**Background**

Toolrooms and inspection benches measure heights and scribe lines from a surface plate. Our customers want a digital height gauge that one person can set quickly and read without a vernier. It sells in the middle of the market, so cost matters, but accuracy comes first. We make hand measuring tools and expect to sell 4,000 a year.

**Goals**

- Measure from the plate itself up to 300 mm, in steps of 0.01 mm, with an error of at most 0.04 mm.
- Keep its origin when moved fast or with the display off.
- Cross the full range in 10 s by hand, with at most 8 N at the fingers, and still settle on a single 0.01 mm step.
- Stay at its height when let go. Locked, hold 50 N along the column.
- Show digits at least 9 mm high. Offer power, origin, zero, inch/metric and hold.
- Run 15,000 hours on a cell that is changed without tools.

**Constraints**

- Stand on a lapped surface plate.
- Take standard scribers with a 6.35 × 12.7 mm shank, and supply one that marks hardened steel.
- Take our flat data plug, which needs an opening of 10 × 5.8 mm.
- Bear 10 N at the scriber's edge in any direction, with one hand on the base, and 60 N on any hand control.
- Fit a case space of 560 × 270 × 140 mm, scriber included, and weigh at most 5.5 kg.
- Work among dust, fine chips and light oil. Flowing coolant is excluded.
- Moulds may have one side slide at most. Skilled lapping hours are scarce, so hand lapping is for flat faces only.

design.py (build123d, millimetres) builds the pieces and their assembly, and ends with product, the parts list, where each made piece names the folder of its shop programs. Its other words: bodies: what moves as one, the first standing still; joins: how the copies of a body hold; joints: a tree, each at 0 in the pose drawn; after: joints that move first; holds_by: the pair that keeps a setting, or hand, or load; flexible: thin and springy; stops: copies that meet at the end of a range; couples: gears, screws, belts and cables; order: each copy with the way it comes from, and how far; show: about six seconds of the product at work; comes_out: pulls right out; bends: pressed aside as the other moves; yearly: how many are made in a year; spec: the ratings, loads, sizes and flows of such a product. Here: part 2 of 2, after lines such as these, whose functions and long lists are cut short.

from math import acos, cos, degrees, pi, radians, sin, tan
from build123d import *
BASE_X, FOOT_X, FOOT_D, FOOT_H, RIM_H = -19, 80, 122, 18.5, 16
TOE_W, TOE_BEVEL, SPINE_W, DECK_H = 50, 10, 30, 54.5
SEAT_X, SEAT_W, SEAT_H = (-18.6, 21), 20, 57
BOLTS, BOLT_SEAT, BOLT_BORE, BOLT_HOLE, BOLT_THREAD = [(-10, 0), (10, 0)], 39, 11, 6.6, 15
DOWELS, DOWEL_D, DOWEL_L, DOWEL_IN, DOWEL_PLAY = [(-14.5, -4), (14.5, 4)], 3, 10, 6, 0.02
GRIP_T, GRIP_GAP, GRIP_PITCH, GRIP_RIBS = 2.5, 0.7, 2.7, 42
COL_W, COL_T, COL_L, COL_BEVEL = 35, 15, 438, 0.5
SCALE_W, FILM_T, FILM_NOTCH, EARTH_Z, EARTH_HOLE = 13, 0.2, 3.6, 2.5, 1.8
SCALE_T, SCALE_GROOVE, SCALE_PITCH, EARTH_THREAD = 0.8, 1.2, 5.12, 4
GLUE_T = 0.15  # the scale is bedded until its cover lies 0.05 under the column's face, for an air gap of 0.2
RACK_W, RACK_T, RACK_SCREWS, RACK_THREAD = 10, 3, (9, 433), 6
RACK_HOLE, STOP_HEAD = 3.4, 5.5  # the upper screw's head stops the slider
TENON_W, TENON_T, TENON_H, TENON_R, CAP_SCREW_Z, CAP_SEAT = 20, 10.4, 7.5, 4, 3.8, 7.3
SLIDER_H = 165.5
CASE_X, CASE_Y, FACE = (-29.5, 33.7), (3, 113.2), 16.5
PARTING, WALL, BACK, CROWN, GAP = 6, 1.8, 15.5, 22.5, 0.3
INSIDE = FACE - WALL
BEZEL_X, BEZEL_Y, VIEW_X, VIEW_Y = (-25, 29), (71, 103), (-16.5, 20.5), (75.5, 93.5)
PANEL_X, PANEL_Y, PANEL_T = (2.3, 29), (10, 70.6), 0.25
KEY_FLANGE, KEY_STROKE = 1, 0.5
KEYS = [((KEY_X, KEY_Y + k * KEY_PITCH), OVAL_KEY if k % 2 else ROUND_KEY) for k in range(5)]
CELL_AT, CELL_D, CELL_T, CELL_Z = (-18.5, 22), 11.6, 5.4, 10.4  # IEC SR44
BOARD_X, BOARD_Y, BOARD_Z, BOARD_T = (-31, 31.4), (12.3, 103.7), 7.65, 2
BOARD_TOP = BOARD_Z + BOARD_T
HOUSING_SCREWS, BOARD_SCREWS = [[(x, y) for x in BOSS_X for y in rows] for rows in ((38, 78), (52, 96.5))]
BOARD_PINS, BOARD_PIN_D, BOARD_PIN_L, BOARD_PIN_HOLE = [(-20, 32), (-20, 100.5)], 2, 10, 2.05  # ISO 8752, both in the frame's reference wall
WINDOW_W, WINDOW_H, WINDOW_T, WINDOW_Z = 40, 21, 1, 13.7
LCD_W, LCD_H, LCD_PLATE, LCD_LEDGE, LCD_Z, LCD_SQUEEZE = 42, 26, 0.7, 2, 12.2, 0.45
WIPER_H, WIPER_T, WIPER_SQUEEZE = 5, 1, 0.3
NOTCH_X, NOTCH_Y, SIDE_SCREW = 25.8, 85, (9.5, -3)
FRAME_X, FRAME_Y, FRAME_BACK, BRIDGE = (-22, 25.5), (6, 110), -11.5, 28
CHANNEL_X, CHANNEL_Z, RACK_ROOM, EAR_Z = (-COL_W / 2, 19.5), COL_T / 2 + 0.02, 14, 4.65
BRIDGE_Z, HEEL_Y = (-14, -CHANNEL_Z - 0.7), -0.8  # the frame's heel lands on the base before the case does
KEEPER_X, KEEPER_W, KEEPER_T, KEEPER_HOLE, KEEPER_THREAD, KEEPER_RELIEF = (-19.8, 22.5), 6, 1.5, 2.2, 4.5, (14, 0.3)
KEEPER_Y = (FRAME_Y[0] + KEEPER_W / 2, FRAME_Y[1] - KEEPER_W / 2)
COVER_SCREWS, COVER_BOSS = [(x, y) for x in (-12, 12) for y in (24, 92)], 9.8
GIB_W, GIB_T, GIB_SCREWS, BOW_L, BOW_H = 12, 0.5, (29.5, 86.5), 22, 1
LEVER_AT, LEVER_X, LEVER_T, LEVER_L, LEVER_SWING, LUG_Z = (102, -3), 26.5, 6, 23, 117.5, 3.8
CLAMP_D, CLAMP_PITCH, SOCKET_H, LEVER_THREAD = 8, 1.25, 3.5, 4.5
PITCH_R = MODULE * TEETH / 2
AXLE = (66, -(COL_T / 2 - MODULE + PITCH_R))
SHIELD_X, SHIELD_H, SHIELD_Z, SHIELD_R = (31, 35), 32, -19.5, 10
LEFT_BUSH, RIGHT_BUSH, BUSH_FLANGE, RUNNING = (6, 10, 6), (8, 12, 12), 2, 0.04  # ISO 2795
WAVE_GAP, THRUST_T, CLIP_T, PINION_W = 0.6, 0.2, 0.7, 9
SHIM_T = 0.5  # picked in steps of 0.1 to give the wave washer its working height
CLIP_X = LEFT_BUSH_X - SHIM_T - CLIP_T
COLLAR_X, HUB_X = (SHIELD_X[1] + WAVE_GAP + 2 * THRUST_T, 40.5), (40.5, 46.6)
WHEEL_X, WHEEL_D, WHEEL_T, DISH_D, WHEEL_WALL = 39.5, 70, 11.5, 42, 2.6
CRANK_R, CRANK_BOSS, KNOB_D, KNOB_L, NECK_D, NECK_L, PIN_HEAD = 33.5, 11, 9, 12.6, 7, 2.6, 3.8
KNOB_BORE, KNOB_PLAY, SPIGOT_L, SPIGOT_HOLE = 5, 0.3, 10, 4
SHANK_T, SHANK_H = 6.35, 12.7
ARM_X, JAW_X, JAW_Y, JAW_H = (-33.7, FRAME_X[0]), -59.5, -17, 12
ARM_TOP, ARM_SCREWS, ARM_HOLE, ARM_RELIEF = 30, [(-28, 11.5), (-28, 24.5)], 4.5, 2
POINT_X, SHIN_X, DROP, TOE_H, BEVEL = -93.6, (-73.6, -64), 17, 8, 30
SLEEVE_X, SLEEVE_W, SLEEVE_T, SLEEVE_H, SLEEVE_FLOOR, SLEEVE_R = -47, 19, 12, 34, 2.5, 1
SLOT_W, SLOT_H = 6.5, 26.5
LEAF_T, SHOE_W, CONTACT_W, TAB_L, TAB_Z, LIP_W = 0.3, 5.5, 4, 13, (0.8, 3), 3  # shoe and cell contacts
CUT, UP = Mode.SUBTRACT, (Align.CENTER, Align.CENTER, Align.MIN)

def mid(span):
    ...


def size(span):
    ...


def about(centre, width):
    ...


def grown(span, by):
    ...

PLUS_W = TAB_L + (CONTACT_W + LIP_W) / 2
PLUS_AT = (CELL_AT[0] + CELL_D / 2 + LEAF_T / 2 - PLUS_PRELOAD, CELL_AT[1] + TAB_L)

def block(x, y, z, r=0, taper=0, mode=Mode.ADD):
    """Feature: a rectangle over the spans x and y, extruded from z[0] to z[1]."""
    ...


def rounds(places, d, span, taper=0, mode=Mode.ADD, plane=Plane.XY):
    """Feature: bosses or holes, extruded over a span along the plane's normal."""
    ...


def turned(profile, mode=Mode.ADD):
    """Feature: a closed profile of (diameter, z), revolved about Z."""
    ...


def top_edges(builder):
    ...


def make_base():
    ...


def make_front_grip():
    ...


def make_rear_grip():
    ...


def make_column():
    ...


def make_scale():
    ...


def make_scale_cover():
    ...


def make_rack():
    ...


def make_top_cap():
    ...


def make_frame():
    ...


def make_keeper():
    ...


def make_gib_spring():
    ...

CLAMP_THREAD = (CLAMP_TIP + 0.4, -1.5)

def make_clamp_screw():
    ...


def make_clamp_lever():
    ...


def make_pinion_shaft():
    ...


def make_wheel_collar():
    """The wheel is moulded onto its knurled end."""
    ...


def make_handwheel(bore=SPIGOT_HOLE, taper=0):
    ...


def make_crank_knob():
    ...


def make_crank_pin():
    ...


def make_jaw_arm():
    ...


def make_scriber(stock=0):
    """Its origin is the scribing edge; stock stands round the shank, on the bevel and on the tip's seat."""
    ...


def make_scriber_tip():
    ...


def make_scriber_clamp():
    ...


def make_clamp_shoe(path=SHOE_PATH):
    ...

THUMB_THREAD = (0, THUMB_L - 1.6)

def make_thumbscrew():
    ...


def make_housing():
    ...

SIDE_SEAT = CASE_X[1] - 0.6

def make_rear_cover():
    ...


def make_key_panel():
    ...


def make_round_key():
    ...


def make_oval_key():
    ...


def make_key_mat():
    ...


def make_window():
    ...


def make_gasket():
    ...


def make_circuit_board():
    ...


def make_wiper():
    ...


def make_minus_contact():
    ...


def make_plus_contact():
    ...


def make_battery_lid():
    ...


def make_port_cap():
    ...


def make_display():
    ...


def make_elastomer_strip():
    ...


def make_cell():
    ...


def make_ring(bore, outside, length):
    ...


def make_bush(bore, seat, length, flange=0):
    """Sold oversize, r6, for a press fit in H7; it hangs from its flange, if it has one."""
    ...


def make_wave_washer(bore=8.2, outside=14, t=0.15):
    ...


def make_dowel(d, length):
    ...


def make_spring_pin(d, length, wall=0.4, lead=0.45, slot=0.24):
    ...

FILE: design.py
def make_clip():
    with BuildPart() as clip:
        add(make_ring(5, 11, CLIP_T))
        block((0, 6), about(0, 4.1), (0, CLIP_T), mode=CUT)
    return clip.part


def hexagon(flats, span, mode=Mode.ADD):
    with BuildSketch(Plane.XY.offset(span[0])) as sketch:
        RegularPolygon(flats / 2, 6, major_radius=False)
    extrude(sketch.sketch, amount=size(span), mode=mode)


def make_screw(d, length, head, key=0):
    """head: its profile from the shank upward; key: a hexagon socket, else a cross recess."""
    top = head[-1][1]
    with BuildPart() as screw:
        turned([(0, -length), (0.78 * d, -length), (d, 0.12 * d - length), *head, (0, top)])
        if key:
            hexagon(key, (top, top - d / 2), CUT)
        else:
            for w, h in ((d, d / 4), (d / 4, d)):
                block(about(0, w), about(0, h), (top, 0.4 * top), mode=CUT)
    return screw.part


def make_pan_screw(d, length, head, height):
    return make_screw(d, length, [(d, 0), (head, 0), (head, 0.45 * height), (0.87 * head, 0.8 * height), (0.6 * head, height)])


def make_cap_screw(d, length, head, key):
    return make_screw(d, length, [(d, 0), (head, 0), (head, 0.9 * d), (0.9 * head, d)], key)


def make_dome_nut():
    with BuildPart() as nut:
        Cylinder(3.8, 10, align=UP)
        fillet(top_edges(nut), 3.6)
        hexagon(8, (0, 4))
        rounds([(0, 0)], 5, (0, 6), mode=CUT)
    return nut.part


def on_slider(x, y, z):
    """A point of the slider in the product's frame."""
    return [x, -z, SLIDER_H + y]


if __name__ == "__main__":
    FRONT, RIGHT, REAR = Rot(90, 0, 0), Rot(0, 90, 0), Rot(180, 0, 0)
    COLUMN, SLIDER = Pos(0, 0, SEAT_H) * FRONT, Pos(0, 0, SLIDER_H) * FRONT
    SHAFT = SLIDER * Pos(0, *AXLE) * RIGHT
    CRANK = SHAFT * Pos(0, CRANK_R, WHEEL_X + WHEEL_T)
    LEVER = SLIDER * Pos(LEVER_X, *LEVER_AT) * RIGHT
    POINT = SLIDER * Pos(POINT_X, JAW_Y - DROP)
    JAW = Pos(SLEEVE_X, 0, SLIDER_H + JAW_Y)
    SCALE = COLUMN * Pos(0, 0, COL_T / 2 - SCALE_GROOVE + GLUE_T)
    WIPER = Rot(-92, 0, 0) * Pos(0, PARTING + WIPER_SQUEEZE - COL_T / 2)  # on the drafted end wall
    KEY = [SLIDER * Pos(*at, INSIDE) for at, _ in KEYS]
    keeper, round_key, oval_key, elastomer = make_keeper(), make_round_key(), make_oval_key(), make_elastomer_strip()
    column_screw, arm_screw = make_cap_screw(6, 30, 10, 5), make_cap_screw(4, 14, 7, 3)
    rack_screw, lever_screw = [make_screw(3, length, [(3, -1.86), (6.72, 0)], 2) for length in (8, 6)]
    housing_screw, board_screw = [make_pan_screw(2.2, length, 4.2, 1.8) for length in (9.5, 6.5)]
    keeper_screw, cover_screw, gib_screw = make_pan_screw(2, 5, 4, 1.6), make_pan_screw(3, 5, 5.6, 2.4), make_screw(4, 6, [(4, 0)], 2)
    wiper, thrust_shim, column_dowel, board_dowel = make_wiper(), make_ring(8, 14, THRUST_T), make_dowel(DOWEL_D, DOWEL_L), make_spring_pin(BOARD_PIN_D, BOARD_PIN_L)
    assembly = Compound(children=[
        Location() * make_base(),  # Base-1
        Pos(0, GRIP_T - SPINE_W / 2, 0) * FRONT * make_front_grip(),  # Front grip-1
        Pos(0, SPINE_W / 2 - GRIP_T, 0) * FRONT * REAR * make_rear_grip(),  # Rear grip-1
        Pos(0, 0, SEAT_H) * make_column(),  # Column-1
        *[Pos(*at, BOLT_SEAT) * REAR * column_screw for at in BOLTS],  # Column screw
        *[Pos(*at, SEAT_H - DOWEL_IN) * column_dowel for at in DOWELS],  # Column dowel
        SCALE * make_scale(),  # Scale-1
        SCALE * Pos(0, 0, SCALE_T) * make_scale_cover(),  # Scale cover-1
        SCALE * Pos(0, EARTH_Z, SCALE_T) * make_pan_screw(1.6, 4, 3.2, 1.3),  # Scale screw-1
        COLUMN * Pos(0, 0, -COL_T / 2) * make_rack(),  # Rack-1
        COLUMN * Pos(0, RACK_SCREWS[0], 0.04 - COL_T / 2) * REAR * rack_screw,  # Rack screw-1
        COLUMN * Pos(0, RACK_SCREWS[1], -COL_T / 2) * REAR * make_cap_screw(3, 8, STOP_HEAD, 2.5),  # Stop screw-1
        Pos(0, 0, SEAT_H + COL_L) * make_top_cap(),  # Top cap-1
        COLUMN * Pos(0, COL_L + CAP_SCREW_Z, -CAP_SEAT) * REAR * make_pan_screw(3, 8, 5.6, 2.4),  # Top cap screw-1
        SLIDER * make_frame(),  # Frame-1
        *[SLIDER * Pos(0, y, CHANNEL_Z) * keeper for y in KEEPER_Y],  # Keeper
        *[SLIDER * Pos(x, y, CHANNEL_Z + KEEPER_T) * keeper_screw for y in KEEPER_Y for x in KEEPER_X],  # Keeper screw
        SLIDER * Plane.YZ.offset((COL_W + GIB_T) / 2).location * make_gib_spring(),  # Gib spring-1
        *[SLIDER * Pos(COL_W / 2 + GIB_T + BOW_H + 6, y, 0) * RIGHT * gib_screw for y in GIB_SCREWS],  # Gib screw
        LEVER * make_clamp_screw(),  # Clamp screw-1
        LEVER * make_clamp_lever(),  # Clamp lever-1
        LEVER * Pos(0, 0, LEVER_T - 0.04) * lever_screw,  # Lever screw-1
        SHAFT * make_pinion_shaft(),  # Pinion shaft-1
        SHAFT * Pos(0, 0, FRAME_X[0]) * REAR * make_bush(*LEFT_BUSH, BUSH_FLANGE),  # Left bush-1
        SHAFT * Pos(0, 0, SHIELD_X[1] - RIGHT_BUSH[2]) * make_bush(*RIGHT_BUSH),  # Right bush-1
        *[SHAFT * Pos(0, 0, x) * thrust_shim for x in (SHIELD_X[1], COLLAR_X[0] - THRUST_T)],  # Thrust shim
        SHAFT * Pos(0, 0, SHIELD_X[1] + THRUST_T) * make_wave_washer(),  # Wave washer-1
        SHAFT * Pos(0, 0, CLIP_X + CLIP_T) * make_ring(6.1, 12, SHIM_T),  # Shim ring-1
        SHAFT * Pos(0, 0, CLIP_X) * Rot(0, 0, 180) * make_clip(),  # Retaining clip-1
        SHAFT * Pos(0, 0, COLLAR_X[0]) * make_wheel_collar(),  # Wheel collar-1
        SHAFT * Pos(0, 0, WHEEL_X) * make_handwheel(),  # Handwheel-1
        SHAFT * Pos(0, 0, HUB_X[1]) * make_ring(5.3, 10, 1),  # Wheel washer-1
        SHAFT * Pos(0, 0, HUB_X[1] + 1) * make_dome_nut(),  # Dome nut-1
        CRANK * make_crank_pin(),  # Crank pin-1
        CRANK * Pos(0, 0, KNOB_PLAY / 2) * make_crank_knob(),  # Crank knob-1
        SLIDER * make_jaw_arm(),  # Jaw arm-1
        *[SLIDER * Pos(*at, SHANK_T / 2) * arm_screw for at in ARM_SCREWS],  # Arm screw
        POINT * make_scriber(),  # Scriber-1
        POINT * make_scriber_tip(),  # Scriber tip-1
        JAW * Pos(0, 0, -JAW_H - SLEEVE_FLOOR) * make_scriber_clamp(),  # Scriber clamp-1
        JAW * Pos(0, 0, SHANK_H + LEAF_T / 2) * make_clamp_shoe(),  # Clamp shoe-1
        JAW * Pos(0, 0, SHANK_H + LEAF_T) * make_thumbscrew(),  # Thumbscrew-1
        SLIDER * make_housing(),  # Housing-1
        *[SLIDER * Pos(*at, EAR_Z) * REAR * housing_screw for at in HOUSING_SCREWS],  # Housing screw
        *[SLIDER * Pos(*at, BOARD_Z) * REAR * board_screw for at in BOARD_SCREWS],  # Board screw
        *[SLIDER * Pos(*at, BOARD_TOP) * board_dowel for at in BOARD_PINS],  # Board dowel
        *[SLIDER * Pos(0, y, PARTING) * Rot(0, 0, turn) * WIPER * wiper for y, turn in zip(grown(CASE_Y, -WALL), (0, 180))],  # Wiper
        SLIDER * make_rear_cover(),  # Rear cover-1
        *[SLIDER * Pos(*at, BRIDGE_Z[0] - WALL) * REAR * cover_screw for at in COVER_SCREWS],  # Cover screw
        SLIDER * Pos(SIDE_SEAT, *SIDE_SCREW) * RIGHT * make_screw(3, 6, [(3, 0), (5.7, 0), (5.7, 0.3), (4.6, 1.1), (2.6, 1.65)], 2),  # Side screw-1
        SLIDER * Pos(0, 0, FACE - PANEL_T) * make_key_panel(),  # Key panel-1
        KEY[4] * round_key,  # Power key-1
        *[KEY[k] * round_key for k in (0, 2)],  # Round key
        *[KEY[k] * oval_key for k in (1, 3)],  # Oval key
        SLIDER * Pos(0, 0, BOARD_TOP) * make_key_mat(),  # Key mat-1
        SLIDER * Pos(0, 0, WINDOW_Z - WINDOW_T) * make_window(),  # Window-1
        SLIDER * Pos(0, 0, LCD_Z) * make_display(),  # Display-1
        *[SLIDER * Pos(mid(VIEW_X), y, BOARD_TOP) * elastomer for y in about(mid(VIEW_Y), LCD_H - LCD_LEDGE)],  # Elastomer strip
        SLIDER * Pos(0, 0, BOARD_TOP) * make_gasket(),  # Gasket-1
        SLIDER * Pos(0, 0, BOARD_Z) * make_circuit_board(),  # Circuit board-1
        SLIDER * Pos(*CELL_AT, BOARD_TOP + LEAF_T / 2) * make_minus_contact(),  # Minus contact-1
        SLIDER * Pos(*PLUS_AT, BOARD_TOP + LEAF_T / 2) * Pos(0, (CONTACT_W - PLUS_W) / 2) * make_plus_contact(),  # Plus contact-1
        SLIDER * Pos(*CELL_AT, CELL_Z) * make_cell(),  # Cell-1
        SLIDER * make_battery_lid(),  # Battery lid-1
        SLIDER * Plane.YZ.offset(CASE_X[1] - 0.05).location * make_port_cap(),  # Port cap-1
    ])


def made(folder, material, finish, **more):
    return {"folder": folder, "material": material, "finish": finish, **more}


def thread(male, d, pitch, start, end):
    return [{"male": male, "d": d, "pitch": pitch, "from": start, "to": end}]


def copies(name, count):
    return [f"{name}-{k + 1}" for k in range(count)]


def put(names, way, travel=30):
    return {"put": [names] if isinstance(names, str) else names, "from": way, "travel": travel}


ABOVE, BELOW, AHEAD, BEHIND, LEFTWARD, RIGHTWARD = [0, 0, 1], [0, 0, -1], [0, -1, 0], [0, 1, 0], [-1, 0, 0], [1, 0, 0]
STAINLESS, FREE_CUT, BRONZE, SILVER, BLUE = "stainless steel 420", "stainless steel 303", "phosphor bronze", "#d2d0cf paint", "#4646c4 plastic"
LIFT = [SEAT_H - HEEL_Y - SLIDER_H, SEAT_H + RACK_SCREWS[1] - STOP_HEAD / 2 - SLIDER_H - FRAME_Y[1]]
FEED = radians(PITCH_R)  # mm a degree
UNLOCKED = {"clamp": LEVER_SWING}  # past upright, the lever rests on the frame
KEY_COPIES = {"hold key": "Round key-1", "unit key": "Oval key-1", "zero key": "Round key-2", "origin key": "Oval key-2", "power key": "Power key-1"}

product = {
    "name": "Digital height gauge",
    "yearly": 4000,
    "pieces": {
        "Base": made("base", "cast iron", "#bdbcc0 paint"),
        "Front grip": made("front_grip", "ABS", BLUE),
        "Rear grip": made("rear_grip", "ABS", BLUE),
        "Column": made("column", STAINLESS, "stainless steel"),
        "Scale": made("scale", "FR4", "green plastic"),
        "Scale cover": made("scale_cover", "PET", "#5842a8 plastic"),
        "Rack": made("rack", "alloy steel 42CrMo4", "blackened steel"),  # bar as sold, hardened and tempered to 30 HRC
        "Top cap": made("top_cap", "ABS", "#b9b5b0 paint"),
        "Frame": made("frame", STAINLESS, "stainless steel", threads=thread(False, CLAMP_D, CLAMP_PITCH, [FRAME_X[1], *LEVER_AT], [CHANNEL_X[1], *LEVER_AT])),
        "Keeper": made("keeper", BRONZE, "bronze"),
        "Gib spring": made("gib_spring", BRONZE, "bronze", flexible=True),
        "Clamp screw": made("clamp_screw", FREE_CUT, "stainless steel", threads=thread(True, CLAMP_D, CLAMP_PITCH, *[[0, 0, z] for z in CLAMP_THREAD])),
        "Clamp lever": made("clamp_lever", "zinc", "chrome"),
        "Pinion shaft": made("pinion_shaft", "alloy steel 42CrMo4", "blackened steel"),
        "Wheel collar": made("wheel_collar", "free-cutting steel 11SMnPb30", "blackened steel"),
        "Handwheel": made("handwheel", "ABS", BLUE),
        "Crank pin": made("crank_pin", FREE_CUT, "stainless steel"),
        "Crank knob": made("crank_knob", "brass C360", "chrome"),
        "Jaw arm": made("jaw_arm", STAINLESS, "stainless steel"),
        "Scriber": made("scriber", STAINLESS, "stainless steel"),
        "Scriber tip": made("scriber_tip", "tungsten carbide", "tungsten carbide"),
        "Scriber clamp": made("scriber_clamp", "free-cutting steel 11SMnPb30", "chrome", threads=thread(False, 4, 0.7, [0, 0, SLEEVE_H], [0, 0, SLEEVE_FLOOR + SLOT_H])),
        "Clamp shoe": made("clamp_shoe", BRONZE, "bronze", set=True),
        "Thumbscrew": made("thumbscrew", FREE_CUT, "stainless steel", threads=thread(True, 4, 0.7, *[[0, 0, z] for z in THUMB_THREAD])),
        "Housing": made("housing", "ABS", SILVER),
        "Rear cover": made("rear_cover", "ABS", SILVER),
        "Battery lid": made("battery_lid", "ABS", SILVER),
        "Port cap": made("port_cap", "rubber NBR", "light grey rubber"),
        "Key panel": made("key_panel", "PET", "#828088 plastic"),
        "Power key": made("round_key", "ABS", "#4fdcb4 plastic"),
        "Round key": made("round_key", "ABS", "#7fa2ee plastic"),
        "Oval key": made("oval_key", "ABS", "#8d8a8c plastic"),
        "Key mat": made("key_mat", "silicone", "grey rubber"),  # its five pills are carbon-filled and conduct
        "Window": made("window", "acrylic", "clear"),
        "Gasket": made("gasket", "foam", "black rubber"),
        "Wiper": made("wiper", "felt", "grey felt"),
        "Circuit board": made("circuit_board", "FR4", "green plastic"),
        "Minus contact": made("minus_contact", BRONZE, "nickel", flexible=True),
        "Plus contact": made("plus_contact", BRONZE, "nickel", flexible=True),
        "Display": {"bought": "reflective segment LCD glass 42 x 26, six 10 mm digits, 3 V", "material": "glass", "finish": "#6c7256 plastic", "grams": 6},
        "Elastomer strip": {"bought": "elastomeric LCD connector 41.5 x 1.8 x 2.3, cut to size", "material": "silicone", "finish": "pink rubber", "grams": 0.3},
        "Cell": {"bought": "SR44 silver oxide button cell 1.55 V 160 mAh", "material": "steel", "finish": "nickel", "grams": 2.2},
        "Left bush": {"bought": "flanged sintered bush 6 x 10 x 6, flange 14 x 2", "material": "sintered bronze SINT-A50, oil-soaked", "finish": "bronze", "grams": 3},
        "Right bush": {"bought": "sintered bronze bush 8 x 12 x 12", "material": "sintered bronze SINT-A50, oil-soaked", "finish": "bronze", "grams": 5},
        "Shim ring": {"bought": "shim ring 6 x 12 x 0.5, steel, DIN 988", "material": "steel", "finish": "steel", "grams": 0.3},
        "Thrust shim": {"bought": "shim ring 8 x 14 x 0.2, steel, DIN 988", "material": "steel", "finish": "steel", "grams": 0.2},
        "Wave washer": {"bought": "wave spring washer 8 x 14 x 0.15, for 8 mm shaft, 25 N", "material": "spring steel", "finish": "blackened steel", "grams": 0.1, "flexible": True},
        "Column dowel": {"bought": "ISO2338 3x10"},
        "Board dowel": {"bought": "slotted spring pin ISO 8752 2 x 10, heavy duty, 2.82 kN", "material": "spring steel", "finish": "blackened steel", "grams": 0.15, "flexible": True},
        "Retaining clip": {"bought": "DIN6799 5"},
        "Wheel washer": {"bought": "ISO7089 M5"},
        "Dome nut": {"bought": "DIN1587 M5", "finish": "nickel"},
        "Column screw": {"bought": "ISO4762 M6x30"},
        "Arm screw": {"bought": "ISO4762 M4x14"},
        "Rack screw": {"bought": "ISO10642 M3x8"},
        "Lever screw": {"bought": "ISO10642 M3x6", "finish": "nickel"},
        "Gib screw": {"bought": "ISO4026 M4x6"},
        "Scale screw": {"bought": "ISO7045 M1.6x4", "finish": "nickel"},
        "Stop screw": {"bought": "ISO4762 M3x8"},
        "Top cap screw": {"bought": "ISO7045 M3x8", "finish": "nickel"},
        "Keeper screw": {"bought": "ISO7045 M2x5"},
        "Cover screw": {"bought": "ISO7045 M3x5", "finish": "nickel"},
        "Side screw": {"bought": "ISO7380 M3x6", "finish": "nickel"},
        "Housing screw": {"bought": "TAPPING 2.2x9.5"},
        "Board screw": {"bought": "TAPPING 2.2x6.5"},
    },
    "bodies": {
        "stand": ["Base-1", "Column-1"],
        "slider": ["Frame-1", "Gib spring-1", "Left bush-1", "Right bush-1", "Jaw arm-1", "Scriber clamp-1", "Clamp shoe-1", "Housing-1", "Rear cover-1", "Side screw-1",
                   "Key panel-1", "Key mat-1", "Window-1", "Display-1", "Gasket-1", "Circuit board-1", "Minus contact-1", "Plus contact-1", "Cell-1", "Battery lid-1", "Port cap-1",
                   *copies("Keeper", 2), *copies("Keeper screw", 4), *copies("Gib screw", 2), *copies("Arm screw", 2), *copies("Housing screw", 4), *copies("Cover screw", 4),
                   *copies("Elastomer strip", 2), *copies("Board screw", 4), *copies("Board dowel", 2), *copies("Wiper", 2), "Thrust shim-1"],
        "wheel": ["Pinion shaft-1", "Wave washer-1", "Thrust shim-2", "Shim ring-1", "Retaining clip-1", "Wheel collar-1", "Handwheel-1", "Wheel washer-1", "Dome nut-1", "Crank pin-1"],
        "knob": ["Crank knob-1"],
        "clamp": ["Clamp screw-1", "Clamp lever-1", "Lever screw-1"],
        "thumbscrew": ["Thumbscrew-1"],
        "scriber": ["Scriber-1", "Scriber tip-1"],
        **{name: [copy] for name, copy in KEY_COPIES.items()},
    },
    "joins": [
        ["Front grip-1", "Base-1", "glue"], ["Rear grip-1", "Base-1", "glue"], ["Scale-1", "Column-1", "glue"], ["Scale cover-1", "Scale-1", "glue"],
        ["Left bush-1", "Frame-1", "press"], ["Right bush-1", "Frame-1", "press"], ["Crank pin-1", "Handwheel-1", "press"],
        *[[dowel, "Base-1", "press"] for dowel in copies("Column dowel", 2)], *[[dowel, "Frame-1", "press"] for dowel in copies("Board dowel", 2)],
        ["Handwheel-1", "Wheel collar-1", "overmould"],
        ["Rack-1", "Column-1", "glue"],  # along its flanks, between the screws
        ["Gib screw-1", "Frame-1", "glue"], ["Gib screw-2", "Frame-1", "glue"], ["Dome nut-1", "Pinion shaft-1", "glue"],  # thread locker
        ["Scriber tip-1", "Scriber-1", "solder"],
        ["Gasket-1", "Circuit board-1", "glue"], ["Wiper-1", "Housing-1", "glue"], ["Wiper-2", "Housing-1", "glue"],  # self-adhesive
        ["Key panel-1", "Housing-1", "glue"], ["Window-1", "Housing-1", "glue"], ["Battery lid-1", "Housing-1", "snap"], ["Port cap-1", "Housing-1", "press"],
        ["Minus contact-1", "Circuit board-1", "solder"], ["Plus contact-1", "Circuit board-1", "solder"],
    ],
    "joints": [
        {"name": "lift", "type": "slide", "on": "stand", "moves": "slider", "at": on_slider(0, mid(FRAME_Y), 0), "axis": ABOVE, "range": LIFT, "after": UNLOCKED,
         "holds_by": ["Gib spring-1", "Column-1"]},
        {"name": "wheel", "type": "hinge", "on": "slider", "moves": "wheel", "at": on_slider(0, *AXLE), "axis": RIGHTWARD, "range": [end / FEED for end in LIFT], "after": UNLOCKED,
         "holds_by": ["Wave washer-1", "Thrust shim-1"]},
        {"name": "knob", "type": "hinge", "on": "wheel", "moves": "knob", "at": on_slider(WHEEL_X + WHEEL_T, AXLE[0] + CRANK_R, AXLE[1]), "axis": RIGHTWARD},
        {"name": "clamp", "type": "screw", "on": "slider", "moves": "clamp", "at": on_slider(LEVER_X, *LEVER_AT), "axis": RIGHTWARD, "pitch": CLAMP_PITCH, "range": [0, LEVER_SWING]},
        {"name": "thumbscrew", "type": "screw", "on": "slider", "moves": "thumbscrew", "at": on_slider(SLEEVE_X, 0, 0), "axis": ABOVE, "pitch": 0.7, "range": [0, 3600],
         "comes_out": True},
        # sleeve and shoe come off too, and go back on with the scriber under the jaw, where it reaches the plate
        {"name": "scriber", "type": "slide", "on": "slider", "moves": "scriber", "at": on_slider(SLEEVE_X, JAW_Y + SHANK_H / 2, 0), "axis": LEFTWARD, "range": [0, 25],
         "after": {"thumbscrew": 360}, "comes_out": True, "holds_by": ["Clamp shoe-1", "Scriber-1"]},
        *[{"name": name, "type": "slide", "on": "slider", "moves": name, "at": on_slider(*at, FACE), "axis": BEHIND, "range": [0, KEY_STROKE]} for name, (at, _) in zip(KEY_COPIES, KEYS)],
    ],
    "stops": [
        {"joint": "lift", "at": LIFT[0], "between": ["Frame-1", "Base-1"]},
        {"joint": "lift", "at": LIFT[1], "between": ["Frame-1", "Stop screw-1"]},
        {"joint": "clamp", "at": 0, "between": ["Clamp screw-1", "Gib spring-1"]},
        {"joint": "clamp", "at": LEVER_SWING, "between": ["Clamp lever-1", "Frame-1"]},
        # a pressed key stops when the mat's pill meets the board
        *[{"joint": name, "at": at, "between": [copy, other]} for name, copy in KEY_COPIES.items() for at, other in ((0, "Housing-1"), (KEY_STROKE, "Key mat-1"))],
    ],
    "bends": [["Key mat-1", copy] for copy in KEY_COPIES.values()],
    "couples": [{"follows": "lift", "drive": "wheel", "ratio": FEED, "between": ["Rack-1", "Pinion shaft-1"]}],
    "order": [
        {"group": "post", "steps": [{"put": ["Column-1"]}, put("Scale-1", AHEAD), put("Scale cover-1", AHEAD), put("Scale screw-1", AHEAD), put("Rack-1", BEHIND),
                                    put(["Rack screw-1", "Stop screw-1"], BEHIND), put("Top cap-1", ABOVE), put("Top cap screw-1", BEHIND)]},
        {"group": "carriage", "steps": [{"put": ["Frame-1"]}, put("Left bush-1", LEFTWARD), put("Pinion shaft-1", RIGHTWARD, 70), put("Right bush-1", RIGHTWARD, 40),
                                        put("Shim ring-1", LEFTWARD), put("Retaining clip-1", BEHIND), put(copies("Board dowel", 2), AHEAD),
                                        put("Jaw arm-1", AHEAD), put(copies("Arm screw", 2), AHEAD), put("Gib spring-1", AHEAD)]},
        {"group": "board", "steps": [{"put": ["Circuit board-1"]}, put(["Minus contact-1", "Plus contact-1"], AHEAD), put("Gasket-1", AHEAD)]},
        {"group": "display", "steps": [{"put": ["Housing-1"]}, put("Key panel-1", AHEAD), put("Window-1", BEHIND), put(list(KEY_COPIES.values()), BEHIND), put("Key mat-1", BEHIND),
                                       put("Display-1", BEHIND), put(copies("Elastomer strip", 2), BEHIND), put("@board", BEHIND), put(copies("Board screw", 4), BEHIND),
                                       put(copies("Wiper", 2), BEHIND)]},
        {"group": "crank", "steps": [{"put": ["Wheel collar-1"]}, put("Handwheel-1", RIGHTWARD),  # the wheel is moulded in its place
                                     put("Crank knob-1", RIGHTWARD), put("Crank pin-1", RIGHTWARD)]},
        {"group": "sleeve", "steps": [{"put": ["Scriber clamp-1"]}, {"put": ["Clamp shoe-1"], "path": [[0, 0, -12], [-30, 0, 0]]}]},
        {"group": "point", "steps": [{"put": ["Scriber-1"]}, put("Scriber tip-1", BELOW)]},
        {"put": ["Base-1"]}, put(copies("Column dowel", 2), ABOVE), put("@post", ABOVE), put(copies("Column screw", 2), BELOW, 80), put("Front grip-1", AHEAD), put("Rear grip-1", BEHIND),
        put("@carriage", BEHIND), put(copies("Keeper", 2), AHEAD), put(copies("Keeper screw", 4), AHEAD), put(copies("Gib screw", 2), RIGHTWARD),
        put("Clamp screw-1", RIGHTWARD), put("Clamp lever-1", RIGHTWARD), put("Lever screw-1", RIGHTWARD), put("@display", AHEAD), put(copies("Housing screw", 4), BEHIND),
        put("Rear cover-1", BEHIND, 40), put(copies("Cover screw", 4), BEHIND), put("Side screw-1", RIGHTWARD),
        put("Thrust shim-1", RIGHTWARD), put("Wave washer-1", RIGHTWARD), put("Thrust shim-2", RIGHTWARD),
        put("@crank", RIGHTWARD), put("Wheel washer-1", RIGHTWARD), put("Dome nut-1", RIGHTWARD),
        put("Cell-1", AHEAD), put("Battery lid-1", LEFTWARD, 40), put("Port cap-1", RIGHTWARD),
        put("@sleeve", LEFTWARD), put("@point", LEFTWARD), put("Thumbscrew-1", ABOVE),
    ],
    "show": [
        {"move": {"power key": KEY_STROKE}, "seconds": 0.3}, {"move": {"power key": 0}, "seconds": 0.2}, {"move": UNLOCKED, "seconds": 0.5},
        {"move": {"wheel": -1080}, "seconds": 1.2}, {"move": {"zero key": KEY_STROKE}, "seconds": 0.2}, {"move": {"zero key": 0}, "seconds": 0.2},
        {"move": {"wheel": 2340}, "seconds": 2.4}, {"move": {"wheel": 0}, "seconds": 1.5}, {"move": {"clamp": 0}, "seconds": 0.5},
    ],
    "spec": {
        "size": [235, FOOT_D, 507], "grams": 4600, "volts": 1.55, "watts": 0.000012, "run_hours": 20000,
        "mates": [["Jaw arm-1", "scriber shank 6.35 x 12.7"], ["Base-1", "surface plate"]],
        "work": [{"drive": "wheel", "by": "finger", "out": "lift", "travel": 300, "newtons": 5}],
        "loads": [{"on": "Scriber tip-1", "newtons": 10, "way": ABOVE, "at": on_slider(POINT_X + 2, JAW_Y - DROP, 0)}, {"joint": "clamp", "newtons": 60},
                  {"joint": "wheel", "newton_metres": 2}],
    },
}
